Hi, next for our range is a remote-controlled dinosaur robot, for children from three up. It stands on two legs and goes forward and back, turns both ways, plays tunes and stories and lights its eyes. There's a button on the body too. It should really look as if it steps, and it mustn't fall over on a flat, hard floor. When it just glides I want at least 0.15 m/s; stepping can be slower. Head, arms and claws are posed by hand and stay put. We plan 100,000 a year.

It has to fit a 320 x 150 x 270 mm box and weigh under 550 g. The box shows its left side, so no screw heads there. It runs on a built-in 3.7 V rechargeable cell, half an hour of play per charge, through the USB Micro-B lead we already stock. Our 38 kHz infrared handset is done as well, and must work from in front and from above. The cell may only be reached with a tool, and nothing small may come loose when it's open. EN 71, ASTM F963 and IEC 62115 apply. For strength, plan on 70 N pressed or pulled straight, 30 N at the snout, a claw or a toe, and 0.45 N m of twist. Children will also shove it along while it's switched on.

It sells at about $40, so we can pay roughly $9 at the factory gate. We have it made under contract by an ordinary toy factory: assembly lines, painting and pad printing, plastics moulding and blowing, a tool room, sewing. Around it are suppliers for die castings, pressed and turned metal, springs, rubber, circuit boards, small motors, batteries and packaging.

**Design reasoning**

I start with the forces. At about 460 g the toy weighs 4.5 N. With 70 N on its back, each leg carries 37 N. A sideways 30 N at a toe, 119 mm from the hip's axis, bends the hip with 3.6 N m. At the snout, 61 mm from the neck's axis, 30 N makes 1.83 N m. I want most sections below 0.6 of yield, which is 25 MPa in ABS.

## Steps without balancing

A true walk lifts a foot. With feet 51 mm wide and 79 mm apart on centres, 130 mm overall, the weight would have to move at least 39.5 − 25.5 = 14 mm sideways before either foot could leave the floor. That takes driven hips or ankles, and $9 doesn't pay for them. So the feet stay on the floor and roll. One motor for both feet would be cheaper still, but it can't steer both ways. Each foot gets its own motor, and hips and knees stay passive.

Each leg is a parallelogram: a thigh 32 mm between pivots, and an acetal rod of the same length behind it, which keeps the sole parallel to the body. An upright rocker in the torso joins both hips, so that one leg goes back as the other comes forward. Without it both legs could swing the same way and the body would lurch. Twelve degrees each way moves a foot 2 × 32.1 × sin 12° = 13 mm against the body, and the feet 27 mm past each other. To step, one foot drives while the other is braked; to glide, both drive.

A push of 30 N up under a toe, 60 mm ahead of the knee, loads the rod with 30 × 60 / 14.4 = 125 N where the linkage is narrowest. The lower eye has 9.7 mm² across it, so it sees 13 MPa.

The hip turns on a hollow journal, 17 mm outside and 13.7 inside where it leaves the thigh, in a 10 mm sleeve. The toe's 3.6 N m gives 3,560 / 280 = 13 MPa there. A solid 8 mm pin would reach 71 MPa, beyond ABS's yield of about 42. The hollow also lets the motor's leads through with their plug on.

## A motor in each shin

A motor in the torso would need shafts or belts across hip and knee; two wires cross more easily. A 130-size motor with its shaft is 36.5 mm long, and the shin is about 32 mm wide inside, so it stands upright and a crown gear turns the drive to the level axle.

At 0.15 m/s a 24 mm wheel turns at 119 rpm. From 8,000 rpm that allows at most 67 to 1. An 8-tooth pinion on a 30-tooth crown, then three steps of 12 to 30, give 58.6 to 1: 137 rpm and 0.17 m/s. With 70% efficiency, 0.6 mN m at the motor becomes 25 mN m, or 2 N at the floor. With the weight over the hips the tyres carry about 54% of the left foot's load as it stands, so with a friction coefficient of 0.6 they slip at 4.5 / 2 × 0.54 × 0.6 = 0.7 N. The floor sets the limit, not the motor. An acetal roller, 47 mm ahead of the axle, carries the front of each foot.

A child who shoves the toy along would drive the gears backwards. So the last gear sits loose on the axle, pressed by an 11 N spring onto eight 45-degree ridges of a dog. It slips at about 70 mN m, which keeps the last mesh to 70 / 7.5 = 9 N.

Price decides the bearings: the axle runs directly in greased nylon case walls, the gears before it on 2 mm steel pins. Apart from the motor's steel pinion, gears are acetal and nylon, moulded, since cutting hundreds of thousands makes no sense. The axle is cold headed from wire, with its collar upset in the same process. Wheels are ABS, pressed on, with TPE tyres. The 24 mm wheels can't drop through the sole plate's 20.6 mm opening.

## Shells that close from the hidden side

Blow moulding would make a cheap torso, but not the bearings, board guides and screw bosses inside it. All shells are ABS, injection moulded in halves with walls of mostly 2 mm. They part along the middle of each limb, with 1.5 degrees of draft on most of the skin. Openings lean 3.5 degrees where cavity and core shut on each other. Deep ribs behind show faces are 0.9 mm at the tip, to avoid sink marks. Torso and head are screwed from the right, arms and legs from their inner sides. One size of self-tapping screw, 43 in all, makes every screwed joint but the cell cover's, without inserts. Gears, gear cases, wheels, claws, discs and hip levers fit both sides, which saves moulds; of the limbs' pieces, only the shells come in mirrored pairs.

The shoulder clicks: a toothed wheel on the arm's root runs against an acetal leaf, which I expect to hold 25 to 60 mN m. A 12 g arm with its weight 35 mm out needs 4. Neck and wrist are held by squeezed O-rings. The neck's two stops take 1,830 / (2 × 15.5) = 59 N each.

Smoked polycarbonate hides the eye lamps and the chest's infrared receiver. A second receiver looks up through the dyed back button, so that the handset can work from above.

## Power, leads and closing up

A 550 mAh lithium-polymer cell at 0.8 A lasts 41 minutes. It stands just ahead of the hips and feeds everything through a resettable fuse. The controller limits each motor to 0.51 A, so a jammed one takes 0.9 W. The cell's cover hooks in at the front and closes with an M2.5 screw. Its thread is run once through the cover's 2.2 mm hole, and then its waist turns there and can't fall out. The nut is trapped between the torso halves.

Motor leads run up the shin, past the knee pin and through the hip. Eye leads run through the neck, gripped by a silicone sleeve.

The gear trains are built up in their lids, then closed into the feet. Each leg is hooked onto its torso half while the thigh is open, so the rod and leads go on in plain view. The left torso half then takes boards, speaker and rocker; the right one closes over them, the head follows, and the cell goes in last. For service, the cell can be changed through its hatch; everything else means undoing the shells.

## Where it stands against the brief

- Box: met, about 284 × 130 × 239 mm in 320 × 150 × 270.
- Mass: met on an estimate of 460 g against 550; to be weighed.
- Gliding speed: 0.17 m/s by calculation at 3.7 V; to be tested on a nearly empty cell, whose lower voltage eats into the margin. At about 3.7 × 119 / 137 = 3.2 V it is gone, so play must end above that or the gearing be quicker. Stepping is at most half as fast as gliding, since only one foot drives at a time.
- Stepping, turning and staying upright: to be tested. Stepping is my thinnest margin: I estimate 0.37 N for a step, while the braked foot slews at 0.47 N. It relies on greased pivots.
- Play time: 41 minutes at the 0.8 A that I expect in running; to be tested, since the most it can draw, 1.45 A, would leave 23. An average above 0.55 / 0.5 = 1.1 A calls for a larger cell or a lower current limit.
- Micro-B lead and tool-only access: met. The belly's 12 × 9.6 mm opening takes a micro plug's grip, 11.7 × 8.5 mm at most by its standard, and the hatch is screwed shut.
- Nothing small loose at the open hatch: missed. The screw stays in the cover, the nut in the body, and the cell, small too, on its short leads until someone unplugs it to change it. But the cover comes right off and is itself only about 26 mm square. Before release it must be tied to the body, proof against the 70 N pull, and the bay needs room for the tie. Its anchors in cover and body, and where its slack lies when the cover is shut, are still to be worked out. The cell needs a keeper that only a tool opens, since a hand can pull its plug out.
- No screw heads on the left: met only with the right packing, which isn't drawn yet. The left side's own faces have none, and those in the inner sides of the right arm and shin lie behind the left ones if the packing holds the feet side by side, since both shoulders click at the same angles. As modelled, the right foot stands 5 mm ahead, and its shin's front screw would show. Clicks only 5 degrees higher on the right would raise its wrist screw by 49.7 × sin 5° = 4.3 mm, and the 4.4 mm head would show 0.5 mm past the left wrist's 12 mm disc.
- Handset from in front and above: to be tested.
- Poses: to be tested; the shoulder has ample margin on my estimate.
- Shoving along: to be tested; the clutch is there for it.
- 70 N and 0.45 N m: to be tested on mouldings.
- 30 N at a toe: hip journal and rod hold by calculation; the rest to be tested.
- 30 N at a claw: to be tested, above all at the claw's thin tongue. The arm's root sees about 20 MPa, fine for a shove but near the limit for a lasting load.
- 30 N at the snout: holds by calculation; to be tested at the full load. With a 2 mm wall I would expect a small spot at the jaw's tip to yield from about 1.6 of the 1.83 N m. So the wall is about 3.5 mm there. Even if the stress falls only in proportion to the thickness, that takes 1.6 × 3.5 / 2 = 2.8 N m. It may cost a sink mark.
- EN 71, ASTM F963, IEC 62115: to be tested.
- Going back, tunes, stories, lit eyes and button: the circuit provides for them; to be tested once the controller's software and the recordings exist.
- Factory price: not costed; parts, moulds and assembly must be quoted against the $9. Two motors, plain bearings, one size of tapping screw and shared parts serve it.

I also accept some nod of the body from play in the leg pivots. The sharp inner corners where the torso's hidden ribs meet the wall stay open: the loaded ones need radii before moulds are cut. The model still lacks these radii, the cell's keeper, and the cell cover's tie with its room in the bay.

design.py (build123d, millimetres) builds the pieces and their assembly, and ends with product, the parts list, where each made piece names the folder of its shop programs. Its other words: bodies: what moves as one, the first standing still; joins: how the copies of a body hold; joints: a tree, each at 0 in the pose drawn; holds_by: the pair that keeps a setting, or hand, or load; flexible: thin and springy; stops: copies that meet at the end of a range; loops: pins that close a linkage; couples: gears, screws, belts and cables; rolls: how it runs on the floor; cables: drawn only; order: each copy with the way it comes from, and how far; show: about six seconds of the product at work; along: threaded on before the wire is fixed; bends: pressed aside as the other moves; yearly: how many are made in a year; spec: the ratings, loads, sizes and flows of such a product; turn: leaves its place by turning; drives: what moves each axis. Part 1 of 4:

FILE: design.py
import math
from bisect import bisect
from functools import cache
from itertools import accumulate

from build123d import *


# Sized for a child's hand, with the sections at about 0.6 of yield: 70 N pressed or pulled straight, 30 N at a toe, claw or snout, 0.45 N m of twist.
# The infrared handset and the USB lead that come in the box are goods of their own, and are left out

# Mouldings
WALL = 2.0
RIB, FIN = 1.2, 0.9  # a rib at its tip; a deep one behind a face that shows is a fin, so that it leaves no sink
DRAFT = math.tan(math.radians(1))  # ribs, bosses and the hip's journal
PIN_DRAFT = math.tan(math.radians(0.6))  # cored holes, tubes and windows
FIN_DRAFT = math.tan(math.radians(0.5))
SKIN_DRAFT = math.tan(math.radians(1.5))
SHUT_OFF = math.tan(math.radians(3.5))  # the lean of an opening's edge, along which cavity and core shut on each other
GATE_FLAT = 0.4  # on the rim of a disc or plate, so that the gate mark clears its recess
PLAY, LEG_PLAY, ROD_PLAY = 0.3, 0.2, 0.15  # on the diameter of a moulded pivot, of hip and knee, of the leg rod's eyes
LEAD_IN = 0.3
LIP_FACES, LIP_HEIGHT, LIP_GAP = (1, 1.9), 0.9, 0.1  # at each seam a lip of one half lies in a rebate of the other; its faces lie so far under the skin
LINE_WIDTH, LINE_DEPTH = 0.8, 0.45  # panel lines
PANE_FLANGE, PANE_FRONT, PANE_BACK = 1.5, 2.1, 3.3  # the flange behind a window: its width, and its faces under the skin

# Self-tapping screws 2.3, each through a well in one half into a boss of the other
SCREW_D, SCREW_HEAD, SCREW_HEAD_HEIGHT = 2.3, 4.4, 1.9
PILOT_D, CLEAR_D, BOSS_D, WELL_D, WELL_BORE = 1.9, 2.6, 4.6, 7.2, 5.0
SCREW_LENGTH = 8
BOSS_TIP, WELL_SEAT, PILOT_DEPTH = 1.2, 3.0, 16  # the boss's tip enters the well and locates the halves

# Head: side profile (x, z, fullness)
HEAD_PROFILE = [(-64, 175, 2.5), (-51.5, 179.5, 2.7), (-43.5, 188.5, 3.1), (-39, 199, 3.4), (-38.5, 210, 3.4), (-42, 221.5, 3.2), (-51, 230.5, 2.9),
                (-63, 236, 2.7), (-78, 238.5, 2.6), (-93, 238, 2.7), (-107.5, 235, 3), (-119.5, 229.5, 3.3), (-128, 221, 3.3), (-131.5, 211, 3.1),
                (-129.5, 201, 2.8), (-121, 192, 2.5), (-107, 186, 2.3), (-92, 181.5, 2.2), (-78, 177, 2.3)]
HEAD_POLE, HEAD_HALF = (-70, 204), 27.5
VISOR = [(-138, 223, 0), (-116, 209.3, 12), (-91, 208.7, 3), (-79, 227, 2.8), (-103, 224.7, 60), (-120, 221.7, 1.5), (-135, 229.5, 0)]
# Mouth: the middle line of the groove's floor (x, y, z) and the floor's height. It carries the teeth, then narrows and steps down to the cheek
MOUTH = [(-129.4, 2, 208.6, 2.4), (-129.2, -3, 208.6, 2.4), (-128.5, -8, 208.4, 2.4), (-126.9, -12.6, 208, 2.4), (-124, -16.5, 207.4, 2.4), (-120, -19.4, 206.8, 2.4), (-115, -21.6, 206, 2.4),
         (-110, -23, 205.2, 2.3), (-105.5, -23.9, 204.4, 2.1), (-102.3, -24.3, 202.9, 1.7), (-99.6, -24.2, 199.9, 1.6), (-96.8, -23.7, 196.7, 1.4), (-93.5, -23.3, 195, 0.9), (-89.5, -23.3, 194.4, 0.8), (-84, -23.4, 194, 0.8)]
LIP_SLOPES, MOUTH_REACH = (32, 33), 4.5  # the bevels of upper and lower lip, in degrees; the floor lies about 2 under the lips
TOOTH_GAPS, TOOTH_GAP, TOOTH_RELIEF = [1.3, 2.15, 2.7, 3.6, 4.5, 5.35, 6.15, 6.9, 7.7], 0.4, 0.6  # where they lie, counted in rows of MOUTH; their width at the root, and their depth
# Jaw: where its underside (the chin) meets its flank it has a crease
JAW = [(-140, 168), (-85.5, 168), (-83, 193.9), *[(x, z) for x, _, z, _ in MOUTH[:2:-1]], (-140, 209.5)]
CHIN_PROFILE = [(-64, 173.5, 1.9), (-44, 187, 2), (-39, 208, 2), (-52, 231, 2), (-85, 239, 2), (-114, 233, 2.3), (-127.6, 221, 2.6), (-130.9, 211, 2.6),
                (-129.2, 200.7, 2.6), (-121.3, 191.4, 2.2), (-107.2, 185.3, 2), (-92.2, 180.7, 1.9), (-78, 176, 1.9)]
FLANK_PROFILE = [(-70, 168, 1.65), (-44, 176, 2.1), (-34, 204, 2.4), (-50, 236, 2.4), (-85, 244, 2.4), (-120, 234, 2.6), (-133.5, 211, 2.6), (-131, 196, 2.4), (-120, 184, 1.8), (-97, 175, 1.7)]
CHIN_HALF, FLANK_HALF = 38, 28.4
JAW_PAD = [(-136, 190), (-119.5, 190), (-120.5, 195.3), (-123.1, 197.8), (-126.1, 202.3), (-126.9, 209.5), (-136, 209.5)]  # makes the wall about 3.5 at the jaw's tip, for 30 N at the snout
CHEEK, CHEEK_RADIUS, CHEEK_SEAT = (-74, 197.5), 13.3, 21
CHEEK_NOTCHES, CHEEK_NOTCH_PHASE, CHEEK_NOTCH_SPAN, CHEEK_NOTCH_WIDTH, CHEEK_NOTCH_DEPTH = 6, 21, (10.9, 12.9), 1.2, 1.8  # each is deepest at its inner end, and runs out toward the rim
CHEEK_FLARE = (24.5, 48)  # the level from which the recess flares, and its slope
DISC_KEY, DISC_KEY_D = 7, 2.4  # a peg clocks each blue disc
HEAD_SCREWS = [(-108, 194), (-46.5, 201), (-57, 224), (-92, 231.5)]
HEAD_LIP_GAPS = [(-140, -115, 203, 229), (-89, -41, 160, 191)]  # at mouth and visor, and at the neck
VISOR_WEB, VISOR_WEB_DIP, VISOR_WEB_LENGTH = (-124, 221), 20, 31  # ties the visor's sides, so that a thumb can't push one in
EYE_BOARD, LEAD_GRIP = (-74, 222), (-66.5, 206)
SLEEVE_BORE, SLEEVE_D, SLEEVE_LENGTH, SLEEVE_GRIP = 2, 3.5, 8, 3.1  # the head's halves squeeze a sleeve onto the eye leads

# Neck
NECK, NECK_TILT, NECK_RADIUS, NECK_RANGE = (-64.5, 182), 10, 20.5, 30
NECK_GAP, NECK_FLOOR = 0.2, 3.0
SPIGOT_D, SPIGOT_BORE, SPIGOT_FLANGE = 18.2, 11.6, 24
RING_BORE, RING_CORD, RING_HEIGHT = 16, 1.5, 1.8  # O-ring 16 x 1.5, squeezed by a sixth
NECK_LUG, NECK_LUG_HALF, NECK_LUG_HEIGHT, NECK_STOP = 17, 4.5, 3, (10, 12.4)  # two lugs meet two blocks in the head, face to face: 60 N each with 30 N at the snout

# Torso: back x, z, belly x, z, half width, fullness above and below, height of the widest line
TORSO_RIBS = [(-46.5, 192, -86.5, 185, 20, 2.1, 2, 0.5), (-43, 185, -84, 177, 20.5, 2.2, 2, 0.5), (-39, 179, -81.5, 168, 21.5, 2.3, 2, 0.5),
              (-35, 174.5, -79, 157, 23.5, 2.3, 2.2, 0.5), (-31.5, 172, -75, 145, 26.5, 2.3, 2.4, 0.5), (-27.5, 170.5, -69.5, 132, 29.5, 2.3, 2.5, 0.5),
              (-23, 170, -61, 119, 32.5, 2.4, 2.5, 0.5), (-18, 170, -49, 108.5, 34.5, 2.4, 2.5, 0.5), (-11.5, 170.5, -34, 101, 35.5, 2.4, 2.5, 0.5),
              (-3, 170.5, -17, 97.5, 35.5, 2.4, 2.5, 0.5), (7.5, 170, 0, 97.5, 35, 2.5, 2.5, 0.52), (19, 167.5, 16, 100, 33.5, 2.5, 2.4, 0.53),
              (31, 163, 31, 104.5, 30.5, 2.5, 2.3, 0.54), (43, 158, 44, 110, 26.5, 2.4, 2.2, 0.55), (55, 154.5, 56, 115, 22.5, 2.4, 2.2, 0.55),
              (66, 153.5, 67, 120.5, 19.5, 2.3, 2.2, 0.55), (77, 154.5, 78, 125, 17, 2.2, 2.2, 0.55), (88, 154.5, 88, 127, 15, 2.2, 2.2, 0.55),
              (99, 152, 98, 127.5, 13.5, 2.2, 2.2, 0.55), (109, 147.5, 108, 127.5, 12, 2.2, 2.2, 0.55), (118, 143, 117, 127, 10.5, 2.2, 2.2, 0.52),
              (126, 140.5, 126, 126.5, 9, 2.1, 2.1, 0.5), (133, 139.5, 134, 126, 8, 2.1, 2.1, 0.5), (138.5, 140, 141, 127, 7, 2, 2, 0.5),
              (142.5, 141, 146, 129.5, 6, 2, 2, 0.5), (145.5, 142, 149.5, 133, 5, 2, 2, 0.5)]
TAIL_TIP = 5
CHEST_WINDOW, CHEST_LEAN = [(-90, 122, 0), (-68, 118, 0), (-55.5, 121.3, 20), (-49.8, 125, 2), (-65, 150.3, 40), (-73, 157.5, 6), (-90, 160.4, 0)], 0.35  # at the seam; the edge leans forward toward the outside
HIP_RECESS = [(-35, 88, 0), (27.5, 88, 0), (27, 143, 25), (-28, 143, 26)]
NECK_LINES = [[(-77, 155), (-71.7, 162.5), (-63, 179.5), (-38, 178.8)], [(-73.5, 149.5), (-68.3, 157), (-59.8, 171.7), (-39.5, 171.7)]]
CURVED_LINES = [[(-36, 116), (-30, 131.5), (-18, 142.8), (0, 147.3), (17, 142.8), (28, 133.5), (31.5, 124)],
                [(33.5, 129.5), (39, 130.8), (45, 132.3)], [(55, 135.5), (66, 139.3), (80.5, 143), (95, 143.4), (108, 140), (120, 136), (130, 133.7), (136, 136), (139.5, 142)],
                [(-27.5, 172), (-30, 169), (-32, 166)], [(24, 160), (29, 153), (34, 145), (40, 134)], [(60.5, 155.5), (62.5, 148), (64, 140)],
                [(96.5, 155), (96.6, 150), (96, 144.5)], [(119.5, 145), (119.3, 141), (118.5, 137.5)]]
SPEAKER, SPEAKER_D, SPEAKER_DEPTH, SPEAKER_SEAT = (51.5, 133.5), 27, 5, 11  # the speaker lies behind the slots
SLOT_PITCH, SLOT_LENGTH, SLOT_WIDTH, SLOT_SLOPE, SLOT_PHASE = 8.5, 3.6, 1.6, 20, 43  # six slots round a seventh
BELLY_SCREW, BOARD_NOTCH_D = (30.5, 109.7), 5.5  # just behind the thigh, where a driver reaches it; its boss passes a notch in the main board
WELL_NOTCH_HALF, WELL_NOTCH_Y = 1.8, 10.5  # its well leaves the belly at a slant, and is opened from there outward, so that the rim ends blunt
TORSO_SCREWS = [(-71, 169), (-37, 162), (-46, 115), BELLY_SCREW, (27, 156.5), (75, 139), (121, 134.5)]
TORSO_LIP_GAPS = [(-95, -40, 175.5, 200), (-95, -58, 115.5, 160), (-43, -12, 90, 112), (-15, 24, 161.5, 180), (16, 49, 95, 116)]  # at neck, window, hatch, button, and switch and socket
BUTTON, BUTTON_TILT, BUTTON_RADIUS, BUTTON_TRAVEL = (4.5, 171.5), -5, 13.8, 0.25
BUTTON_FLANGE, BUTTON_FLANGE_THICKNESS, BUTTON_STEM = -5.2, 1.2, -7  # under the rim
BUTTON_FLOAT, BUTTON_OVERRUN = 0.5, 0.35  # free lift off the switch, and the way past its click to the ledges that take a hard push
SWITCH_SIDE, SWITCH_HEIGHT, PLUNGER_D, PLUNGER_HEIGHT = 6, 3.5, 3.5, 1.5  # tact switch 6 x 6 x 5
SWITCH_LEG, RECEIVER_Y = (1.5, 2.25), 7.9  # its four legs' length and place; the back board's receiver stands beside it
CELL_X, CELL_SIZE, CELL_ROOM = -34.4, (8, 25, 32), 1.2  # lithium-polymer cell 802530 with its protection, and its room to swell
CELL_PLUG_SIZE, CELL_SOCKET_SIZE, PLUG_ENTRY, BAY_FLOOR = (3.2, 7.8, 12), (4.5, 10.6, 10), 5, 109.2  # cell and plug stand on the cover's ribs, the socket is shut in
BAY_CUT_BACK = (118, 8.5)  # above that height the bay's walls only hold the cell's edges
HATCH_X, HATCH_HALF, HATCH_SEAT, HATCH_GAP = (-39.4, -14.6), 13.2, 102.2, 0.25  # in the belly, between the legs
HOOK_Z, HOOK_REACH, HOOK_HALF, HATCH_LIP = 107.4, 2, 4.4, 103  # the cover hooks in at the front, and swings shut about its lip there
COVER_SCREW_X, COVER_SCREW_SEAT, COVER_SCREW_D, COVER_SCREW_LENGTH = -19.3, 100.5, 2.5, 6
COVER_SCREW_WAIST, COVER_SCREW_THREAD, COVER_HOLE = 1.7, 3, 2.2  # the screw is captive: its thread is run through the cover's hole, in which its waist then turns
NUT_Z, NUT_FLATS, NUT_HEIGHT = 104, 5, 2  # ISO 4032 M2.5
PAD_SIZE, MAGNET_D, PAD_THICKNESS, PAD_SQUEEZED = (8, 24), 16, 3, 2  # foam on the cell's end and on the speaker's magnet
CHEST_BOARD = (-60.5, 151)
LIGHT_BOARD_SIZE, BOARD_THICKNESS = (26, 13), 1.6  # eye, chest and back board
GUIDE_TIP, GUIDE_GRIP, GUIDE_FUNNEL = 2, 0.9, 0.45  # their channels end so far from the parting
MAIN_BOARD, MAIN_BOARD_TILT, MAIN_BOARD_Y, MAIN_BOARD_SIZE = (11, 102), 19, -3.2, (44, 38)
MAIN_BOARD_HOLES, MAIN_BOARD_REST = [(3.5, 12), (41.2, 34.5)], (22, 9)  # along the belly and up from it
POWER_SWITCH_AT, USB_AT = 12, 31  # along the board's lower edge
POWER_OPENING, USB_OPENING = (9, 3), (12, 4.8)  # length and half width; the second takes a USB Micro-B plug's grip
PLUG_PITCH, BACK_PLUG_PITCH, LEAD_D = 2, 1.5, 1  # JST PH sockets, a JST ZH socket for the back board, and AWG 26 leads
PLUGS = {"left motor": (4, 20.5), "right motor": (10.5, 20.5), "cell": (4.8, 34.5), "chest": (14.8, 34.5), "eyes": (23.8, 34.5), "back": (32.8, 34.5), "speaker": (40.5, 11)}
CHEST_PADS, BACK_PADS, EYE_SOCKET = (-8, 0), (8.3, 3.4), (0, -2)  # the middle of the row of lead holes or pins in each small board

# Legs, in the side view of the left one as it stands
LEG_Y, LEG_GAP = 39.5, 0.3
HIP, KNEE, HIP_DISC, ANKLE = (-9.5, 117.5), (-7, 85.5), (-1.5, 117.5), (3, 30.5)
HIP_RANGE = 12  # each way from the upright thigh
STRIDE = math.degrees(math.atan2(KNEE[0] - HIP[0], HIP[1] - KNEE[1]))  # the left thigh stands back by this, the right one forward
ROD_OFFSET, ROD_Y, ROD_THICKNESS, ROD_WIDTH = (16, 6), 5.6, 3, 5  # the rod lies parallel to the thigh, as far behind it as the thigh has room; 30 N at a toe puts 125 N in it
ROD_TOP_D, ROD_FOOT_D, ROD_KEEPER = 10.4, 7.8, (3.5, 11, 115.5)  # its eyes, and the fin of the outer thigh that keeps the upper one on its peg
ROD_PEG_D, STOP_PEG_D, ROD_PIN_D, ROD_SPIGOT_D = 6, 7.5, 4.4, 2.8  # the torso's peg at the rod and at its root, the shin's pin and its tip
JOURNAL_D, JOURNAL_SCREW, WIRE_SLOT = 17, 5.6, (6.6, 5)  # the slot passes a two-pole JST PH plug
HIP_BEARING, HIP_SLEEVE_D, HIP_RIB, HIP_RIB_X = 10.2, 21.2, 1.6, 7.5  # the length of the torso's sleeve, and the ribs that tie it to belly and arch
JOURNAL_WALL, JOURNAL_TIP, JOURNAL_OPENING = 1.6, 11.6, 42  # the journal runs on through the thigh into a collar of the outer half, open to the leads at the back
LEVER_THICKNESS, LEVER_REACH, FORK_LEAD_IN = 3.6, 16, 0.7
ROCKER_HALF, ROCKER_BALL, ROCKER_STUB, ROCKER_SPAN = 12.8, 4.4, 3, (104.5, 139)
ROCKER_SPINDLE, ROCKER_ARM, ROCKER_WEB = 3.4, 3.2, (6, 2.2)  # webs stiffen both rods against a push on the two legs
THIGH_OUTLINE = [(-27, 64, 0), (16.5, 64, 0), (17, 92, 30), (28.5, 140, 21), (-24.5, 140, 24)]
THIGH_HALF, THIGH_EDGE, THIGH_FULLNESS, THIGH_END = 14, 6.5, 3.2, 83.5
THIGH_LIP_GAPS = [(-40, 40, 50, THIGH_END + 2)]
THIGH_SCREW, DRIVER_HOLE = (-8.5, 131.6), 5.4  # the thigh is closed on the torso, through a hole in its wall
LUG_RADIUS, LUG_FACE, KNEE_D = 10, 17.5, 7.6
HIP_DISC_RADIUS, HIP_DISC_SEAT, HIP_DISC_BOSS = 16.3, 13.4, 4

# Shin: z, front x, rear x, half width
SHIN_ROWS = [(24, -12, 24, 18), (35, -17.5, 25, 18), (44, -20, 24.5, 18), (53, -21, 22, 17.5), (62, -22, 18.5, 16.5), (71, -25, 13.5, 15.5), (80, -28.5, 8, 15), (87, -31, 3, 15)]
SHIN_BEVEL, SHIN_BACK_RADIUS, SHIN_CHAMFER = (6, 5.5), 7, (78.5, 28, 8)  # from that height the flank and the bevel lean in, by those angles
SHIN_TOP = [(-45, 82.5), (-27.3, 82.5), (-27.3, 80.8), (-15, 82), (-7, 82), (-1, 77.5), (30, 77.5), (30, 105), (-45, 105)]
TONGUE = [(-21.5, 70, 0), (3, 70, 0), (3, 83.5, 2), (12, 85.5, 2.5), (12, 95.5, 4), (-21, 95.5, 8)]
TONGUE_HALF, TONGUE_BEVEL = 11.8, [(20.6, 9.3), (17.6, 11.9)]  # the ear is bevelled about the knee, to clear the thigh's rounded edge
ROD_COLLAR, ROD_EYE_GAP = [(1.5, 82), (10, 82), (10, 90), (5.5, 93.8), (3, 93.8), (3, 88.5), (1.5, 85.5)], 0.5  # stiffens the tongue round the rod's pin
SHIN_RIBS, SHIN_RIB_PITCH, SHIN_RIB_COUNT, SHIN_RIB_SIZE = 48.5, 7.5, 4, (3.2, 0.7)
SHIN_LINE = [(-17, 43.5), (-14.5, 43.7), (-6.5, 51.5), (-1.5, 49.8), (5.5, 59), (5.3, 63.5), (9.5, 67)]
FOOT_PROFILE = [(-10, -30, 3.8), (16, -26, 4.2), (29, -12, 5), (31.5, 2, 5.4), (29.5, 15, 5.2), (26, 27, 4.6), (18.5, 36.5, 3.8), (2, 38, 3),
                (-14, 35, 3.1), (-28, 31.4, 3.4), (-39.5, 27.6, 3.8), (-48, 22.6, 4.3), (-52, 13, 4.8), (-52.6, 1, 5), (-49, -14, 4.8), (-35, -26, 4.2)]
FOOT_POLE, FOOT_HALF, SOLE_Z = (-14, 0), 25.5, 2.5
# Toes: arched wedges that run out to an edge. Each has its side outline, its half width at the tip and at the root, and the bevel along its back
MIDDLE_TOE = [(-66.7, 3.1, 0.5), (-44, 3.1), (-44, 19), (-57.2, 18.2, 19), (-65.5, 7.2, 1.5)]
SIDE_TOE = [(-66.1, 3, 0.5), (-41, 3), (-41, 16.6), (-55.4, 15.8, 24)]
TOE_SPAN, MIDDLE_TOE_HALF, SIDE_TOE_HALF, TOE_BEVEL = (-66, -50), (4.4, 6.4), (13.2, 18.2), 1.4
FOOT_RIDGE = [(-53.2, 12, 0), (-30, 12, 0), (-20, 34.9, 0), (-35, 30.6, 60), (-52.2, 23.6, 11.5)]
FOOT_RIDGE_HALF, FOOT_RIDGE_BASE = 5.4, 8.4  # a low band with sloping sides, from the middle toe to the instep
INSTEP = [(-33.4, 24), (-10, 24), (-10, 39), (-16, 44.2), (-26.2, 39.2, 17)]
INSTEP_HALF, INSTEP_EDGE = 12.4, 3
HEEL_SPUR, HEEL_HALF = [(21, 3.2), (37.8, 3.2), (37.8, 11, 6), (33.2, 14.3), (30, 24), (21, 24)], 18
FOOT_SWEEP = [(-36, 20.3), (-28, 21.3), (-21, 20), (-11.5, 15.3), (-1.5, 13.3), (12, 13.7), (23, 14.3), (30, 15)]
SOLE_LINE = [(-19.5, 2), (-18.2, 4.5), (-7.5, 4.5), (-4.5, 8), (6.3, 8), (8.2, 5.3), (17, 5.3), (18.8, 2)]
HEEL_LINE = [(24.5, 2), (24.5, 13)]
ANKLE_RADIUS, ANKLE_BASE, ANKLE_FACE, ANKLE_NOTCHES, ANKLE_SCOOP = 13.6, 22.2, 25.5, 8, 66
SHIN_SCREWS = [(-15, 46), (-42, 13.4), (19.8, 38)]
SHIN_LIP_GAPS = [(-70, 40, -40, 7.5), (-40, 30, 74, 100), (15, 30, 34.5, 41.5), (-22, -15, 37, 50)]
SOLE_PLATE = [(-44, 14.5), (-36, 19), (19, 19), (24, 16.5)]  # x and half width
SOLE_THICKNESS, SOLE_TABS, SOLE_TAB_LENGTH = 1.5, (-21, -5, 13), 7
IDLER_X, IDLER_D, IDLER_WIDTH, IDLER_PIN = -35, 12, 16, 24

# Foot drive, in the gear case's own side view about the wheel axle
WHEEL_D, WHEEL_RIM, WHEEL_Y, WHEEL_WIDTH, TREAD_RIBS = 24, 20, 9.4, 6.4, 24
RIM_START, RIM_RIDGE, TYRE_STRETCH = 0.3, 0.7, 0.6  # the tyre is stretched 3% over a ridge round the rim
AXLE, CASE_TILT = (12, WHEEL_D / 2), 15
AXLE_LENGTH, AXLE_TIP, AXLE_D, AXLE_BODY = 29.6, 2, 2.5, 3.2  # its diameters in the wheels, in case and dog, and under the spring
COLLAR_D, COLLAR_WIDTH, AXLE_FLOAT = 4.8, 1.2, 0.15  # collar and dog locate the axle between the case's walls
DOG_D, DOG_FACE, DOG_HUB, DOG_SEAT = 12, -6.7, 4.6, -5.1  # the slip clutch: a dog on the axle, whose ridges lie in grooves of the loose axle gear
RIDGES, RIDGE_SPAN, RIDGE_HEIGHT, RIDGE_TIP = 8, (3.6, 5.7), 0.5, 0.4  # flanks of 45 degrees: it slips at about 70 mN m, which is 9 N at the last mesh
SPRING_WIRE, SPRING_D, SPRING_COILS, SPRING_FREE = 0.6, 4.6, 9, 15  # presses with 11 N
MODULE, SHIFT, BACKLASH = 0.5, 0.3, 0.08
MOTOR_TEETH, CROWN_TEETH, PINION_TEETH, CLUSTER_TEETH, FINAL_TEETH = 8, 30, 12, 30, 30
GEAR_RATIO = CROWN_TEETH / MOTOR_TEETH * (CLUSTER_TEETH / PINION_TEETH) ** 2 * FINAL_TEETH / PINION_TEETH
GEAR_WAYS = (155, 103, 15)  # from the axle to the lower cluster, to the upper one, to the crown
GEAR_FACE, PINION_FACE, CROWN_PINION_FACE, FINAL_FACE = 1.8, 3.6, 2.6, 2.6
GEAR_HUB, GEAR_PIN_D, GEAR_PIN_LENGTH, GEAR_PLAY = 3.8, 2, 16, 0.15
UPPER_CLUSTER_Y, LOWER_CLUSTER_Y, FINAL_Y = 1.1, -1.2, -4  # the +y face of each large wheel
CROWN_TOOTH = [(6.8, 0.3, 0.8), (7.5, 0.46, 1.2), (8.2, 0.36, 1.4)]  # radius, thickness at the tip and at the root
CROWN_TIP, CROWN_ROOT, CROWN_BACK = 1.7, 2.8, 4.1
CASE_HALF, CASE_WALL, CASE_LIP, MOTOR_FACE = 9.1, 1.4, 0.7, 15
MOTOR_D, MOTOR_FLATS, MOTOR_LENGTH, MOTOR_SHAFT, TERMINAL_X = 20, 15, 25, 9.5, 7.5  # 130-size can
CASE_SCREWS, CASE_LOCATORS, LOCATOR_D, LOCATOR_FIN = [(-17.5, 30.5), (13, 39)], [(-15.2, 50), (-24.4, 8)], 3, 4.5

# Arms, in the side view of the left one as it stands
ARM_Y, ARM_HALF, ARM_GAP = 36, 6.5, 0.3
SHOULDER, ELBOW, WRIST = (-51, 133), (-70.5, 121.5), (-100.5, 137)
RIGHT_ARM_LIFT, SHOULDER_RANGE, WRIST_RANGE = 0, (-58, 45), 30  # without a lift the left arm hides the right one's screws
FOREARM_PROFILE = [(-73, 108.5, 2.9), (-68, 110.5, 3.1), (-66, 118, 3.1), (-68.5, 124.5, 2.9), (-77, 130.5, 2.6), (-87, 136.5, 2.6),
                   (-96, 141.3, 2.9), (-101.5, 141, 3), (-102.5, 134, 2.9), (-97.5, 126, 2.6), (-90.5, 118, 2.6), (-82, 111.5, 2.6)]
FOREARM_POLE, FOREARM_WALL, FOREARM_SCREW = (-80.5, 122.5), 2, (-80.5, 122.5)
ELBOW_RIDGE = [(-70.5, 114, 0.5), (-65.3, 116, 2), (-65.3, 123, 3), (-71, 127, 1)]
KEELS = [[(-71, 124.6), (-80, 127.6), (-95, 134.2)], [(-68.5, 117.6), (-80.5, 116.8), (-86.3, 120.4), (-96.5, 132.5)], [(-69, 121.2), (-75.2, 121.5)], [(-75.2, 112), (-75.2, 126)]]
KEEL = 1.4  # they carry the upper arm's walls on through the forearm, and stand into its cover
CAP_RADIUS, CAP_FLAT, UPPER_ARM_WIDTH, UPPER_ARM_WALL = 10.6, 5, 12.4, 3.2
WRIST_RADIUS, WRIST_PIN_D, CLAW_TONGUE, ARM_SEAT = 6, 6.8, 2.2, 3.8
WRIST_RING_BORE, WRIST_RING_ROOM = 4.5, 2  # O-ring 4.5 x 1.5 in the claw's eye, squeezed by a sixth: about 12 mN m
# Claw: a back plate that laps over the finger, on a narrower palm. Each plate has its outline in the middle and at its side, and is crowned between them
HAND_PLATE = ([(-116.7, 137.9), (-115.4, 136.6), (-110.5, 138.8, 8), (-104.3, 140.4), (-104.3, 143.5), (-112.1, 142.8, 11)],
              [(-115.7, 138.2), (-115, 137.6), (-110.6, 139.3, 8), (-104.5, 141.1), (-104.5, 142.7), (-111.6, 141.7, 11)])
FINGER = ([(-119.9, 123.8, 0.6), (-117.9, 123.8, 0.6), (-114.4, 131.4), (-112.2, 136), (-113.6, 140.4), (-121.2, 133, 12)],
          [(-119.3, 124, 0.5), (-118.1, 124, 0.5), (-114.7, 131.5), (-112.5, 136), (-113.7, 139), (-119.9, 132.6, 12)])
HAND_HALF, FINGER_HALF, FINGER_TIP_HALF, FINGER_WAIST = 6.1, 5.6, 3.7, 131.5  # from that height the finger narrows to its tip
PALM, PALM_HALF = [(-113.5, 134), (-109.2, 134.6, 3), (-106.9, 133.6), (-105, 136.4), (-105, 141.5), (-113.5, 139.6)], 4
CLAW_HOLLOW, CLAW_HOLLOW_HALF = [(-116.3, 115), (-108.4, 115), (-108.8, 140.2), (-111.8, 139.6), (-115.9, 135)], 2.4  # cored from the palm
KNUCKLE, KNUCKLE_D, KNUCKLE_HALF = (-113, 135.2), 6.2, 7
RING_LEAD_IN, GATE_RELIEF = (0.8, 19), 0.5  # the length and angle of the eye's lead-in for the O-ring, and the room behind the eye for its gate mark
ARM_ROOT_D, ARM_ROOT_BORE, ARM_BOSS_TIP, ARM_KEY = 11, 7.6, 12, (2.4, 1.5)  # the root is a tube round a ribbed screw boss; two notches in it drive the detent wheel
SHOULDER_BOSS_D, SHOULDER_SLEEVE_D = 16.8, 14.4  # the torso's bearing for it, outside and inside
STOP_LUG, STOP_LUG_HEIGHT, CAP_GUSSETS = (5.9, 8.3), 5, (108, 180, 252)  # the torso's lug stands into the cap, over its gussets
DETENT_Y, DETENT_WIDTH, DETENT_WEB = 20.5, 6, 1.8  # the last is what the wheel's screw clamps
DETENT_RADIUS, DETENT_CLICKS, DETENT_DEPTH, DETENT_FLANGE = 7, 12, 0.7, 7.4
STRIP_THICKNESS, STRIP_NOSE, STRIP_PRELOAD = 1.2, 0.8, 0.3  # the preload only takes up play; climbing out of a scallop takes 25 to 60 mN m
STRIP_TAIL, STRIP_EYE, STRIP_EYE_D = 13, 19.5, 7.2  # from the nose down to the end that lies in a slot, and up to the screw

# ---------------------------------------------------------------- shaping tools
# Shells are parted at y = 0 and drawn along y. A half is built on the -y side, in the side view's (x, z).


def polar(r, degrees, centre=(0, 0)):
    return centre[0] + r * math.cos(math.radians(degrees)), centre[1] + r * math.sin(math.radians(degrees))


def swung(point, degrees, about=(0, 0)):
    """A point of the side view, turned anticlockwise."""
    dx, dz = point[0] - about[0], point[1] - about[1]
    return polar(math.hypot(dx, dz), math.degrees(math.atan2(dz, dx)) + degrees, about)


def swing(degrees, about=(0, 0), y=0):
    """The same turn as a placement."""
    x, z = swung((0, 0), degrees, about)
    return Location((x, y, z), (0, -degrees, 0))


def frame(origin, degrees=0, y=0):
    """Places a piece with its origin on a point of the side view."""
    return Location((origin[0], y, origin[1]), (0, -degrees, 0))


def rectangle(x0, x1, z0, z1, r=0):
    return [(x0, z0, r), (x1, z0, r), (x1, z1, r), (x0, z1, r)]


def outline(corners, inset=0.0, y=0.0, flare=0.0):
    """A closed wire through anticlockwise corners (x, z, radius), set in by inset. flare: how much its plane moves toward -y with each mm of x."""
    points, bends = [Vector(c[0], y, c[1]) for c in corners], []
    for k, corner in enumerate(corners):
        a, b = (points[k] - points[k - 1]).normalized(), (points[(k + 1) % len(points)] - points[k]).normalized()
        turn = math.atan2(a.X * b.Z - a.Z * b.X, a.dot(b))
        inward = Vector(-a.Z - b.Z, 0, a.X + b.X).normalized()
        tip = points[k] + inward * (inset / math.cos(turn / 2))
        r = max(corner[2] - math.copysign(1, turn) * inset, 0.3) if len(corner) > 2 and corner[2] else 0
        run = r * abs(math.tan(turn / 2))
        arc = tip - a * run, tip + inward * math.copysign(r / math.cos(turn / 2) - r, turn), tip + b * run
        bends.append((*[point - Vector(0, flare * point.X, 0) for point in arc], r))
    edges = []
    for k, (start, middle, end, r) in enumerate(bends):
        edges.append(Edge.make_line(bends[k - 1][2], start))
        if r:
            edges.append(Edge.make_three_point_arc(start, middle, end))
    return Wire(edges)


def slab(corners, *levels):
    """A ruled solid through an outline at levels (y, inset)."""
    return Solid.make_loft([outline(corners, inset, y) for y, inset in levels], ruled=True)


def prism(corners, y0, y1, inset=0.0):
    return Solid.extrude(Face(outline(corners, inset, y0)), (0, y1 - y0, 0))


def rib(corners, tip, root, inset=0.0, draft=DRAFT):
    """An outline that has its size at the tip and grows by the draft toward the root."""
    return slab(corners, (tip, inset), (root, inset - abs(root - tip) * draft))


def fin(corners, tip, root=-40):
    return rib(corners, tip, root, draft=FIN_DRAFT)


def block(x0, x1, y0, y1, z0, z1):
    return Solid.make_box(x1 - x0, y1 - y0, z1 - z0, Plane((x0, y0, z0)))


def section(points):
    """A face through points; a list of one point is the middle of an arc."""
    edges = []
    for k, point in enumerate(points):
        before, after = points[k - 1], points[(k + 1) % len(points)]
        if isinstance(point, list):
            edges.append(Edge.make_three_point_arc(before, point[0], after))
        elif not isinstance(after, list):
            edges.append(Edge.make_line(point, after))
    return Face(Wire(edges))


def turned(centre, profile):
    """A profile (radius, y) revolved about the y axis through centre."""
    return Solid.revolve(section(profile), 360, Axis.Y).moved(Location((centre[0], 0, centre[1]), (0, 37, 0)))


def upright(profile):
    """A profile (radius, z) revolved about z, with its seam on the +y side."""
    return Solid.revolve(section(profile), 360, Axis.Y).moved(Location(Plane((0, 0, 0), (0, 1, 0), (1, 0, 0))))


def spindle(x, d, z0, z1):
    """An upright cylinder in the parting plane."""
    return upright([(0, z0), (d / 2, z0), (d / 2, z1), (0, z1)]).moved(Location((x, 0, 0)))


def pin(centre, d, y0, y1):
    return turned(centre, [(0, y0), (d / 2, y0), (d / 2, y1), (0, y1)])


def post(centre, d, tip, root, draft=DRAFT):
    """A round post or hole of diameter d at its tip, drafted toward its root."""
    return turned(centre, [(0, tip), (d / 2, tip), (d / 2 + abs(root - tip) * draft, root), (0, root)])


def pilot(centre, mouth, floor, d=PILOT_D):
    """A cored hole of diameter d at its mouth, narrowing toward its floor."""
    outside = mouth + math.copysign(1, mouth - floor)
    return turned(centre, [(0, outside), (d / 2 + PIN_DRAFT, outside), (d / 2 - abs(mouth - floor) * PIN_DRAFT, floor), (0, floor)])


def funnel(centre, d, mouth, outward, lead=LEAD_IN):
    """The lead-in of a hole whose mouth faces +y (outward 1) or -y (-1)."""
    top, bottom = mouth + outward * 0.1, mouth - outward * (lead + 0.2)
    return turned(centre, [(0, top), (d / 2 + lead + 0.1, top), (d / 2 - 0.2, bottom), (0, bottom)])


def bore(d, y0, y1, lead=LEAD_IN):
    """A through hole on the axis, with a lead-in at each end."""
    return pin((0, 0), d, y0 - 1, y1 + 1).fuse(funnel((0, 0), d, y0, -1, lead), funnel((0, 0), d, y1, 1, lead))


def flared(centre, r, floor, rim, slope, inset):
    """A round recess whose wall rises from its floor to the level rim, and flares from there at slope degrees from the floor."""
    knee, rise = inset * math.tan(math.radians(90 - slope) / 2) - rim, 10 * math.tan(math.radians(slope))
    r += inset + 0.06
    return turned(centre, [(0, inset - floor), (r - 0.06, inset - floor), (r, knee), (r + 10, knee - rise), (0, knee - rise)])


def gate_flat(piece, way):
    """What is taken off a piece's end toward +x (way 1) or -x (-1)."""
    box = piece.bounding_box()
    x = (box.max.X if way > 0 else box.min.X) - way * GATE_FLAT
    return block(*sorted((x, x + 2 * way)), -20, 20, -20, 20)


def dome(r, rim, top):
    """The profile of a spherical cap, from its rim to the axis."""
    rise = top - rim
    ball = (r * r + rise * rise) / (2 * abs(rise))
    return [(r, rim), [(r / 2, top - math.copysign(ball - math.sqrt(ball * ball - r * r / 4), rise))], (0, top)]


def slot(a, b, width):
    """The corners of a round-ended slot between two centres."""
    way = math.degrees(math.atan2(b[1] - a[1], b[0] - a[0]))
    return [(*polar(width / math.sqrt(2), way + turn, end), width / 2 - 0.05) for end, turn in ((a, 135), (a, 225), (b, -45), (b, 45))]


def banks(points, width):
    """The right and the left edge of a line of the side view that has a width."""
    centres = [Vector(x, z) for x, z in points]
    ways = [(b - a).normalized() for a, b in zip(centres, centres[1:])]
    means = [(a + b) / (1 + a.dot(b)) for a, b in zip(ways[:1] + ways, ways + ways[-1:])]
    return [[(c.X - m.Y * side * width / 2, c.Y + m.X * side * width / 2) for c, m in zip(centres, means)] for side in (-1, 1)]


def stroke(points, width=LINE_WIDTH, smooth=False, y0=-45, y1=1):
    """A line of the side view, given a width and drawn out along y."""
    right, left = ([Vector(x, y0, z) for x, z in bank] for bank in banks(points, width))
    if smooth:
        wire = Wire([Edge.make_spline(left), Edge.make_line(left[-1], right[-1]), Edge.make_spline(right[::-1]), Edge.make_line(right[0], left[0])])
    else:
        wire = Wire.make_polygon(left + right[::-1])
    return Solid.extrude(Face(wire), (0, y1 - y0, 0))


def quadrant(a, b, n, count):
    """Even steps along a quarter of a superellipse, as fractions from (1, 0) to (0, 1). n: 2 is round, 5 nearly square."""
    fine = [(math.cos(t) ** (2 / n), math.sin(t) ** (2 / n)) for t in (k * math.pi / 1200 for k in range(600))] + [(0, 1)]
    run = [0, *accumulate(math.hypot((q[0] - p[0]) * a, (q[1] - p[1]) * b) for p, q in zip(fine, fine[1:]))]
    steps = []
    for k in range(count):
        s = run[-1] * k / count
        i = bisect(run, s) - 1
        steps.append(tuple(p + (q - p) * (s - run[i]) / (run[i + 1] - run[i]) for p, q in zip(fine[i], fine[i + 1])))
    return steps + [(0, 1)]


def past(inset):
    """Each layer of a shell runs a little further past the parting than the one outside it."""
    return 0.1 + 0.1 * inset


def pebble(profile, pole, half, inset=0.0, crown=0.06, more=0.0):
    """A rounded half body: its side profile (x, z, fullness) shrinks toward the pole, where it is widest. more: it runs so much further past the parting."""
    spokes, deep = [], half - inset + past(inset) + more
    for k, (x, z, n) in enumerate(profile):
        (x0, z0, _), (x1, z1, _) = profile[k - 1], profile[(k + 1) % len(profile)]
        way = (Vector(x - x0, z - z0).normalized() + Vector(x1 - x, z1 - z).normalized()).normalized()
        arm = Vector(x - way.Y * inset - pole[0], 0, z + way.X * inset - pole[1])
        lean = SKIN_DRAFT * half / arm.length
        spokes.append([Vector(pole[0], past(inset) + more - up * deep, pole[1]) + arm * ((crown + (1 - crown) * out) * (1 - lean * up)) for out, up in quadrant(arm.length, half, n, 18)])
    steps = [0, *accumulate(math.dist(a[:2], b[:2]) for a, b in zip(profile, profile[1:] + profile[:1]))]
    return Solid.make_loft([Wire([Edge.make_spline(list(ring), periodic=True, parameters=steps)]) for ring in zip(*spokes)])


def cushion(corners, half, reach, n, inset=0.0):
    """A flat-sided half body whose edge rounds off over reach."""
    return Solid.make_loft([outline(corners, inset + (reach - inset / 2) * (1 - out) + SKIN_DRAFT * up * half, past(inset) - up * (half - inset + past(inset))) for out, up in quadrant(reach, half, n, 16)])


def between(rows, t):
    """A row on the smooth curve through all rows; t counts them."""
    k = min(int(t), len(rows) - 2)
    t, b, c = t - k, rows[k], rows[k + 1]
    a = rows[k - 1] if k else [2 * p - q for p, q in zip(b, c)]
    d = rows[k + 2] if k + 2 < len(rows) else [2 * q - p for p, q in zip(b, c)]
    return [q + t / 2 * (r - p + t * (2 * p - 5 * q + 4 * r - s + t * (3 * (q - r) + s - p))) for p, q, r, s in zip(a, b, c, d)]


def trunk(rows, tip, inset=0.0):
    """A half body lofted through ribs (back x, z, belly x, z, half width, fullness above, below, height of the widest line), closed by a dome."""
    ribs = []
    for t in range(len(rows)):
        row, before, after = rows[t], between(rows, max(t - 0.1, 0)), between(rows, min(t + 0.1, len(rows) - 1))
        back, belly = Vector(row[0], 0, row[1]), Vector(row[2], 0, row[3])
        up = (back - belly).normalized()
        runs = [Vector(after[i] - before[i], 0, after[i + 1] - before[i + 1]) for i in (0, 2)]
        sines = [up.cross(run.normalized()).length for run in runs]
        slope = (after[4] - before[4]) / up.cross((runs[0] + runs[1]) / 2).length
        ribs.append((back - up * (inset / sines[0]), belly + up * (inset / sines[1]), row[4] - inset * math.hypot(1, slope), *row[5:]))
    back, belly, half, *form = ribs[-1]
    middle, ahead = (back + belly) / 2, Vector(up.Z, 0, -up.X) * (tip - inset)
    for angle in (22, 42, 60, 74, 83):
        f, centre = math.cos(math.radians(angle)), middle + ahead * math.sin(math.radians(angle))
        ribs.append((centre + (back - middle) * f, centre + (belly - middle) * f, half * f, *form))
    wires = []
    for back, belly, half, above, below, widest in ribs:
        centre, deep = belly + (back - belly) * widest + Vector(0, past(inset), 0), Vector(0, -half - past(inset), 0)
        sides, ways = [], []
        for end, n in ((back, above), (belly, below)):
            arm = Vector(end.X - centre.X, 0, end.Z - centre.Z)
            lean = SKIN_DRAFT * half / arm.length
            sides.append([centre + arm * (out * (1 - lean * rise)) + deep * rise for out, rise in quadrant(arm.length, half, n, 7)])
            ways.append((deep - arm * lean).normalized() * (sides[-1][1] - sides[-1][0]).length)
        points = sides[0] + sides[1][-2::-1]
        wires.append(Wire([Edge.make_spline(points, [ways[0], -ways[1]], parameters=list(range(len(points))), scale=False), Edge.make_line(points[-1], points[0])]))
    return Solid.make_loft(wires)


def greave(rows, inset=0.0):
    """A half shin lofted through rows (z, front x, rear x, half width): flat front, bevel, flat side, round back."""
    wires = []
    for z, front, rear, half in rows:
        front, rear, half, y = front + inset * 1.05, rear - inset * 1.12, half - inset, past(inset)
        run, drop, r = SHIN_BEVEL[0] - inset * 0.6, SHIN_BEVEL[1] - inset * 0.6, SHIN_BACK_RADIUS - inset
        corners = [(front, y), (front + 0.5, drop - half), (front + run, -half), (rear - 0.5 - r, -half), [polar(r, -47, (rear - 0.5 - r, r - half))], polar(r, -4, (rear - 0.5 - r, r - half)), (rear, y)]
        wires.append(section(corners).outer_wire().moved(Location((0, 0, z))))
    return Solid.make_loft(wires)


def wedge(z, way, x0=-100, x1=100, far=60):
    """All above (way 1) or below (-1) a level that is drafted away from the parting."""
    points = [(x0, 2, z + way * 2 * DRAFT), (x0, -far, z - way * far * DRAFT), (x0, -far, z + way * far), (x0, 2, z + way * far)]
    return Solid.extrude(section(points), (x1 - x0, 0, 0))


def beyond(y=0.0):
    """All on the far side of the parting."""
    return block(-300, 300, y, 100, -100, 400)


def belt(circles):
    """The corners of an outline that wraps circles (x, z, radius) anticlockwise; a negative radius is a hollow."""
    lines = []
    for a, b in zip(circles, circles[1:] + circles[:1]):
        way = math.atan2(b[1] - a[1], b[0] - a[0]) - math.acos((a[2] - b[2]) / math.dist(a[:2], b[:2]))
        lines.append((math.cos(way), math.sin(way), a[0] * math.cos(way) + a[1] * math.sin(way) + a[2]))
    return [((c * e - f * b) / (a * e - d * b), (a * f - d * c) / (a * e - d * b), abs(circle[2])) for (a, b, c), (d, e, f), circle in zip(lines[-1:] + lines, lines, circles)]


def sector(centre, inner, outer, start, end, y0, y1):
    """A piece of a ring about the y axis, between two angles."""
    middle = (start + end) / 2
    spot = lambda r, angle: (polar(r, angle, centre)[0], y0, polar(r, angle, centre)[1])
    return Solid.extrude(section([spot(inner, start), spot(outer, start), [spot(outer, middle)], spot(outer, end), spot(inner, end), [spot(inner, middle)]]), (0, y1 - y0, 0))


def plan(points, z0, z1):
    """An outline (x, y) drawn out along z."""
    return Solid.extrude(section([(x, y, z0) for x, y in points]), (0, 0, z1 - z0))


def boss(centre, root=-40):
    return post(centre, BOSS_D, 0, root).cut(pilot(centre, 0, -PILOT_DEPTH))


def centre_boss(tip, root):
    """The profile of a boss on a disc's axis, from the floor of its hole outward."""
    length = tip - root
    return [(0, root), (PILOT_D / 2 - length * PIN_DRAFT, root), (PILOT_D / 2, tip), (BOSS_D / 2, tip), (BOSS_D / 2 + length * DRAFT, root)]


def boss_tip(centre):
    return turned(centre, [(PILOT_D / 2, 0), (BOSS_D / 2, 0), (BOSS_D / 2 - 0.03, BOSS_TIP - 0.3), (BOSS_D / 2 - 0.3, BOSS_TIP), (PILOT_D / 2 + 0.05, BOSS_TIP)])


def well(centre):
    return post(centre, WELL_D, 0, -40)


def well_bore(centre, seat=WELL_SEAT):
    socket, mouth = (BOSS_D + 0.2) / 2, WELL_BORE / 2 + 40 * DRAFT
    return turned(centre, [(0, 1), (socket, 1), (socket, -BOSS_TIP), (CLEAR_D / 2, -BOSS_TIP), (CLEAR_D / 2, -seat), (WELL_BORE / 2, -seat), (mouth, -43), (0, -43)])


def seam(layer):
    """The face in which a layer of a shell meets the parting."""
    return max(layer.intersect(Face.make_rect(600, 600, Plane.XZ)).faces(), key=lambda face: face.area)


def seam_band(face, faces, y0, y1, gaps, inset):
    """A band round the seam between two depths under the skin. face: the seam at a depth. gaps: where the band is left out (x0, x1, z0, z1)."""
    outer, inner = (face(depth).outer_wire() for depth in faces)
    band = Solid.extrude(Face(outer, [inner]), (0, y1 - y0, 0)).moved(Location((0, y0, 0)))
    return band.cut(*[prism(rectangle(*gap), -3, 3, inset) for gap in gaps]).solids()


def lip(face, gaps):
    return seam_band(face, LIP_FACES, 0, LIP_HEIGHT, gaps, 0)


def rebate(face, gaps, more=0.0):
    return seam_band(face, (LIP_FACES[0] - LIP_GAP - more, WALL + 0.4), -LIP_HEIGHT - 1.5 * LIP_GAP - more, 0.5, gaps, 3 * LIP_GAP + more)

def half_shell(outer, room, screws, wells, face, gaps):
    """A half that is open toward +y: with a well at each screw and a rebate, or with bosses and a lip."""
    with BuildPart() as half:
        add(outer)
        add(room.cut(*[well(at) if wells else boss(at) for at in screws]), mode=Mode.SUBTRACT)
        add(beyond(), mode=Mode.SUBTRACT)
        if wells:
            add([*[well_bore(at) for at in screws], *rebate(face, gaps)], mode=Mode.SUBTRACT)
        else:
            add([*[boss_tip(at) for at in screws], *lip(face, gaps)])
    return half.part


def opposite(half):
    with BuildPart() as other:
        add(half)
        mirror(about=Plane.XZ, mode=Mode.REPLACE)
    return other.part


def board_guides(place, keel=False):
    """Two channels for the long edges of a small board that lies across the shell, each with a funnel, and a fin as the seat of its end"""
    edge, half, end = LIGHT_BOARD_SIZE[1] / 2 + 0.1, BOARD_THICKNESS / 2 + 0.17, LIGHT_BOARD_SIZE[0] / 2 + 0.1
    guides = [fin(rectangle(-FIN / 2, FIN / 2, -half - FIN, half + FIN), -end)]
    for turn in (0, 180):
        cheeks = fin(rectangle(edge - GUIDE_GRIP, edge + 0.1 + FIN, -half - FIN, half + FIN), -GUIDE_TIP)
        groove = slab(rectangle(0, edge + 0.1, -half, half), (0.1 - GUIDE_TIP, -GUIDE_FUNNEL - 0.1), (-GUIDE_TIP - GUIDE_FUNNEL, 0), (-41, 38 * FIN_DRAFT))
        guides.append(cheeks.cut(groove).moved(swing(turn)))
    if keel:  # under the switch, with a ramp at its tip
        low, top = -half - FIN - 3, -BOARD_THICKNESS / 2 - 0.15
        ramp = Solid.extrude(section([(-2, 1 - GUIDE_TIP, top - 1), (-2, -GUIDE_TIP - 2, top + 0.1), (-2, 1 - GUIDE_TIP, top + 1)]), (4, 0, 0))
        guides[0] = fin(rectangle(-FIN / 2, FIN / 2, low, half + FIN), -GUIDE_TIP).cut(fin(rectangle(-2, 2, top + 0.1, 5), -end, 0), ramp)
    return [guide.moved(place) for guide in guides]


def window_prism(window, lean, inset=0.0, draft=-PIN_DRAFT):
    """A window's outline drawn out along y, drafted or leaning."""
    return Solid.make_loft([outline(window, inset + (0 if lean else draft * (1 - y)), y).moved(Location((lean * y, 0, 0))) for y in (1, -40)], ruled=True)


def pane(skin, window, lean=0, ribs=()):
    """A window that lies flush in both halves of a shell, with a flange behind them."""
    with BuildPart() as glass:
        add(skin(0))
        add(window_prism(window, lean, 0.08, PIN_DRAFT), mode=Mode.INTERSECT)
        add(skin(PANE_FRONT) & window_prism(window, lean, -PANE_FLANGE, DRAFT))
        add(skin(PANE_BACK).cut(*ribs) if ribs else skin(PANE_BACK), mode=Mode.SUBTRACT)
        add(beyond(), mode=Mode.SUBTRACT)
        mirror(about=Plane.XZ)
    return glass.part


def emblem(centre, radius):
    """The two facing trapezia on the hip and ankle discs."""
    line = [(1.05, -0.56), (0.26, -0.24), (0.26, 0.24), (1.05, 0.56)]
    return [stroke([(centre[0] + side * u * radius, centre[1] + v * radius) for u, v in line], y0=-30, y1=5) for side in (-1, 1)]


# ---------------------------------------------------------------- head
NECK_FRAME = frame(NECK, NECK_TILT)


@cache
def head_skin(inset):
    return pebble(HEAD_PROFILE, HEAD_POLE, HEAD_HALF, inset)


@cache
def jaw_skin(inset):
    return pebble(CHIN_PROFILE, HEAD_POLE, CHIN_HALF, inset) & pebble(FLANK_PROFILE, HEAD_POLE, FLANK_HALF, inset, more=0.05)


def jaw_zone(inset):
    """The jaw's share of the side view. Its rear end lies further forward in each layer under the skin."""
    return prism([(x - inset * (k in (1, 2)), z) for k, (x, z) in enumerate(JAW)], -40, 2)


@cache
def head_layer(inset):
    """Skull and jaw as one body."""
    with BuildPart() as layer:
        add(head_skin(inset))
        add(jaw_zone(inset), mode=Mode.SUBTRACT)
        add(jaw_skin(inset) & jaw_zone(inset))
    return layer.part


def head_seam(inset):
    return seam(head_layer(inset))


def mouth_station(t):
    """The floor's middle at a row of MOUTH or between two, the level way out of the head there, the floor's height, and how much the line's slope stretches an upright section."""
    x, y, z, height = between(MOUTH, t)
    run = Vector(between(MOUTH, min(t + 0.1, len(MOUTH) - 1))[:3]) - Vector(between(MOUTH, max(t - 0.1, 0))[:3])
    out = Vector(run.Y, -run.X, 0)
    return Vector(x, y, z), out.normalized(), height, run.length / out.length


def mouth_groove(inset):
    """A groove with bevelled lips, from the snout round to the cheek."""
    with BuildPart() as groove:
        sections = []
        for row in range(len(MOUTH)):
            middle, out, height, stretch = mouth_station(row)
            upper, lower = (stretch * math.tan(math.radians(slope)) for slope in LIP_SLOPES)
            half, reach = height / 2 + 0.5 * inset * stretch, MOUTH_REACH + inset
            corners = [(0, -half), (reach, -half - reach * lower), (reach, half + reach * upper), (0, half)]
            sections.append(section([middle + out * (u - inset) + Vector(0, 0, v) for u, v in corners]))
        loft(sections)
    return groove.part


def tooth_gap(t):
    """A notch in the groove's floor. Its rear wall lies along the mould's pull."""
    middle, out, height, _ = mouth_station(t)
    along, root = Vector(-out.Y, out.X, 0), middle - out * TOOTH_RELIEF
    front, rear = root - along * (TOOTH_GAP / 2), root + along * (TOOTH_GAP / 2)
    pull = Vector(2 * DRAFT, -1, 0)
    corners = [front, rear, rear + pull * (0.8 / pull.dot(out)), front + (out - along * 0.25) * 0.8]
    return Solid.extrude(section([corner - Vector(0, 0, height / 2 - 0.2) for corner in corners]), (0, 0, height - 0.4))


def mouth_backing(inset):
    """Keeps the wall whole behind the groove, and stays clear of the visor's flange"""
    return mouth_groove(inset).cut(window_prism(VISOR, 0, -PANE_FLANGE - 0.15, DRAFT))


def cheek_recess(inset):
    return flared(CHEEK, CHEEK_RADIUS + 0.2, CHEEK_SEAT, *CHEEK_FLARE, inset)


def collar_bore():
    r, top = (SPIGOT_D + PLAY) / 2, NECK_GAP + NECK_FLOOR + 1
    return upright([(0, -3), (r, -1), (r, top), (0, top)]).moved(NECK_FRAME)


@cache
def head_outside():
    with BuildPart() as head:
        add(head_layer(0))
        add(mouth_groove(0), mode=Mode.SUBTRACT)
        add([tooth_gap(t) for t in TOOTH_GAPS], mode=Mode.SUBTRACT)
        add(wedge(NECK_GAP + 0.8, -1).moved(NECK_FRAME), mode=Mode.SUBTRACT)
        add(upright([(0, NECK_GAP), (NECK_RADIUS, NECK_GAP), (NECK_RADIUS + 1, 6), (0, 6)]).cut(wedge(NECK_GAP + 0.05, -1)).moved(NECK_FRAME))
        add(cheek_recess(0), mode=Mode.SUBTRACT)
        add(window_prism(VISOR, 0), mode=Mode.SUBTRACT)
    return head.part


def sleeve_saddle():
    x, z = LEAD_GRIP
    return rib(rectangle(x - 3.2, x + 3.2, z - 0.8, z + 0.8), 0, -30).cut(spindle(x, SLEEVE_GRIP, z - 3, z + 3))


def neck_stops(floor):
    """Each block ends in a face that lies flat on a lug at the end of the neck's range"""
    blocks = []
    for way in (-1, 1):
        x0, x1 = sorted(way * x for x in NECK_STOP)
        lug = block(-30, 30, -NECK_LUG_HALF, 20, -5, 20).moved(Rot(0, 0, -way * NECK_RANGE))
        blocks.append(fin(rectangle(x0, x1, floor - 1, floor + 1 + NECK_LUG_HEIGHT), -10).cut(lug).moved(NECK_FRAME))
    return blocks


@cache
def head_room():
    floor = NECK_GAP + NECK_FLOOR
    with BuildPart() as room:
        add(head_layer(WALL))
        add(wedge(floor, -1).moved(NECK_FRAME), mode=Mode.SUBTRACT)
        add(cheek_recess(WALL), mode=Mode.SUBTRACT)
        add(mouth_backing(WALL), mode=Mode.SUBTRACT)
        add([*neck_stops(floor), *board_guides(frame(EYE_BOARD, 90)), sleeve_saddle(), rib(JAW_PAD, 0, -40)], mode=Mode.SUBTRACT)
        add(collar_bore())
        add([pin(CHEEK, CLEAR_D, -15, -CHEEK_SEAT - 1), pin(polar(DISC_KEY, 0, CHEEK), DISC_KEY_D + 0.2, -15, -CHEEK_SEAT - 1)])
    return room.part


def make_head_left():
    return half_shell(head_outside(), head_room(), HEAD_SCREWS, False, head_seam, HEAD_LIP_GAPS)


def make_head_right():
    return opposite(half_shell(head_outside(), head_room(), HEAD_SCREWS, True, head_seam, HEAD_LIP_GAPS))


def make_visor():
    web = prism([(-8, -0.9), (VISOR_WEB_LENGTH, -0.55), (VISOR_WEB_LENGTH, 0.55), (-8, 0.9)], -40, 2).moved(frame(VISOR_WEB, -VISOR_WEB_DIP))
    return pane(head_skin, VISOR, ribs=[web])


def make_cheek_disc():
    r, (inner, outer) = CHEEK_RADIUS, CHEEK_NOTCH_SPAN
    foot, top = (r - 0.1, -4.6), (10, -9.3)
    floor = [(0, 0), (r, 0), (r, foot[1] - 0.4), (top[0], top[1] + CHEEK_NOTCH_DEPTH), (0, top[1])]
    notch = prism(slot((inner, 0), (outer, 0), CHEEK_NOTCH_WIDTH), -12, -4) - turned((0, 0), floor)
    with BuildPart() as disc:
        add(turned((0, 0), [(r - 1.5, 0), (r, 0), foot, top, (8.6, -9.3), (8.4, -8.7), (7.8, -8.7), *dome(7.7, -9.3, -11.4),
                            *centre_boss(0, -9.4), (7.2, -7.5), (9, -7.5), (r - 1.6, -3.6)]))
        add(post((DISC_KEY, 0), DISC_KEY_D, 1.6, -8.3))
        add([notch.moved(swing(CHEEK_NOTCH_PHASE + 360 * k / CHEEK_NOTCHES)) for k in range(CHEEK_NOTCHES)], mode=Mode.SUBTRACT)
        add(gate_flat(disc.part, 1), mode=Mode.SUBTRACT)
    return disc.part


# ---------------------------------------------------------------- torso
BUTTON_FRAME = frame(BUTTON, BUTTON_TILT)
BOARD_FRAME = frame(MAIN_BOARD, MAIN_BOARD_TILT)
HIP_WALL = LEG_Y - THIGH_HALF - LEG_GAP
SHOULDER_WALL = ARM_Y - ARM_HALF - ARM_GAP
ROD_TOP = (HIP[0] + ROD_OFFSET[0], HIP[1] + ROD_OFFSET[1])
ROD_FOOT = (KNEE[0] + ROD_OFFSET[0], KNEE[1] + ROD_OFFSET[1])
SWITCH_TOP = BUTTON_STEM - PLUNGER_HEIGHT
STRIP_X = DETENT_RADIUS - DETENT_DEPTH + STRIP_NOSE + 0.3 - STRIP_PRELOAD  # the strip's face, from the shoulder's axis
STRIP_Y = DETENT_Y - DETENT_WIDTH / 2
CELL = (CELL_X, BAY_FLOOR + CELL_SIZE[2] / 2)
BAY_FRONT, BAY_BACK = (CELL_X + way * (CELL_SIZE[0] + CELL_ROOM) / 2 for way in (-1, 1))
PLUG_FRONT, PLUG_BACK = BAY_BACK + FIN, BAY_BACK + FIN + CELL_SOCKET_SIZE[0] + 0.6
SOCKET_FOOT = BAY_FLOOR + CELL_PLUG_SIZE[2] - PLUG_ENTRY
CELL_PLUG = ((PLUG_FRONT + PLUG_BACK) / 2, BAY_FLOOR + CELL_PLUG_SIZE[2] / 2)
BACK_BOARD_FRAME = BUTTON_FRAME * Location((0, 0, SWITCH_TOP - SWITCH_HEIGHT - BOARD_THICKNESS / 2))
BOARD_NOTCH = swung((BELLY_SCREW[0] - MAIN_BOARD[0], BELLY_SCREW[1] - MAIN_BOARD[1]), -MAIN_BOARD_TILT)
SLEEVE_END = HIP_WALL - HIP_BEARING
NUT_ROOF = NUT_Z + NUT_HEIGHT + 0.25
SPEAKER_BACK, SPEAKER_CLAMP = SPEAKER_SEAT - SPEAKER_DEPTH, polar(SLOT_PITCH * 0.6, SLOT_PHASE - 30, SPEAKER)
SLOTS = [SPEAKER] + [polar(SLOT_PITCH, SLOT_PHASE + 60 * k, SPEAKER) for k in range(6)]


def on_board(point):
    x, z = swung(point, MAIN_BOARD_TILT)
    return MAIN_BOARD[0] + x, MAIN_BOARD[1] + z


@cache
def torso_skin(inset):
    return trunk(TORSO_RIBS, TAIL_TIP, inset)


def torso_seam(inset):
    return seam(torso_skin(inset))
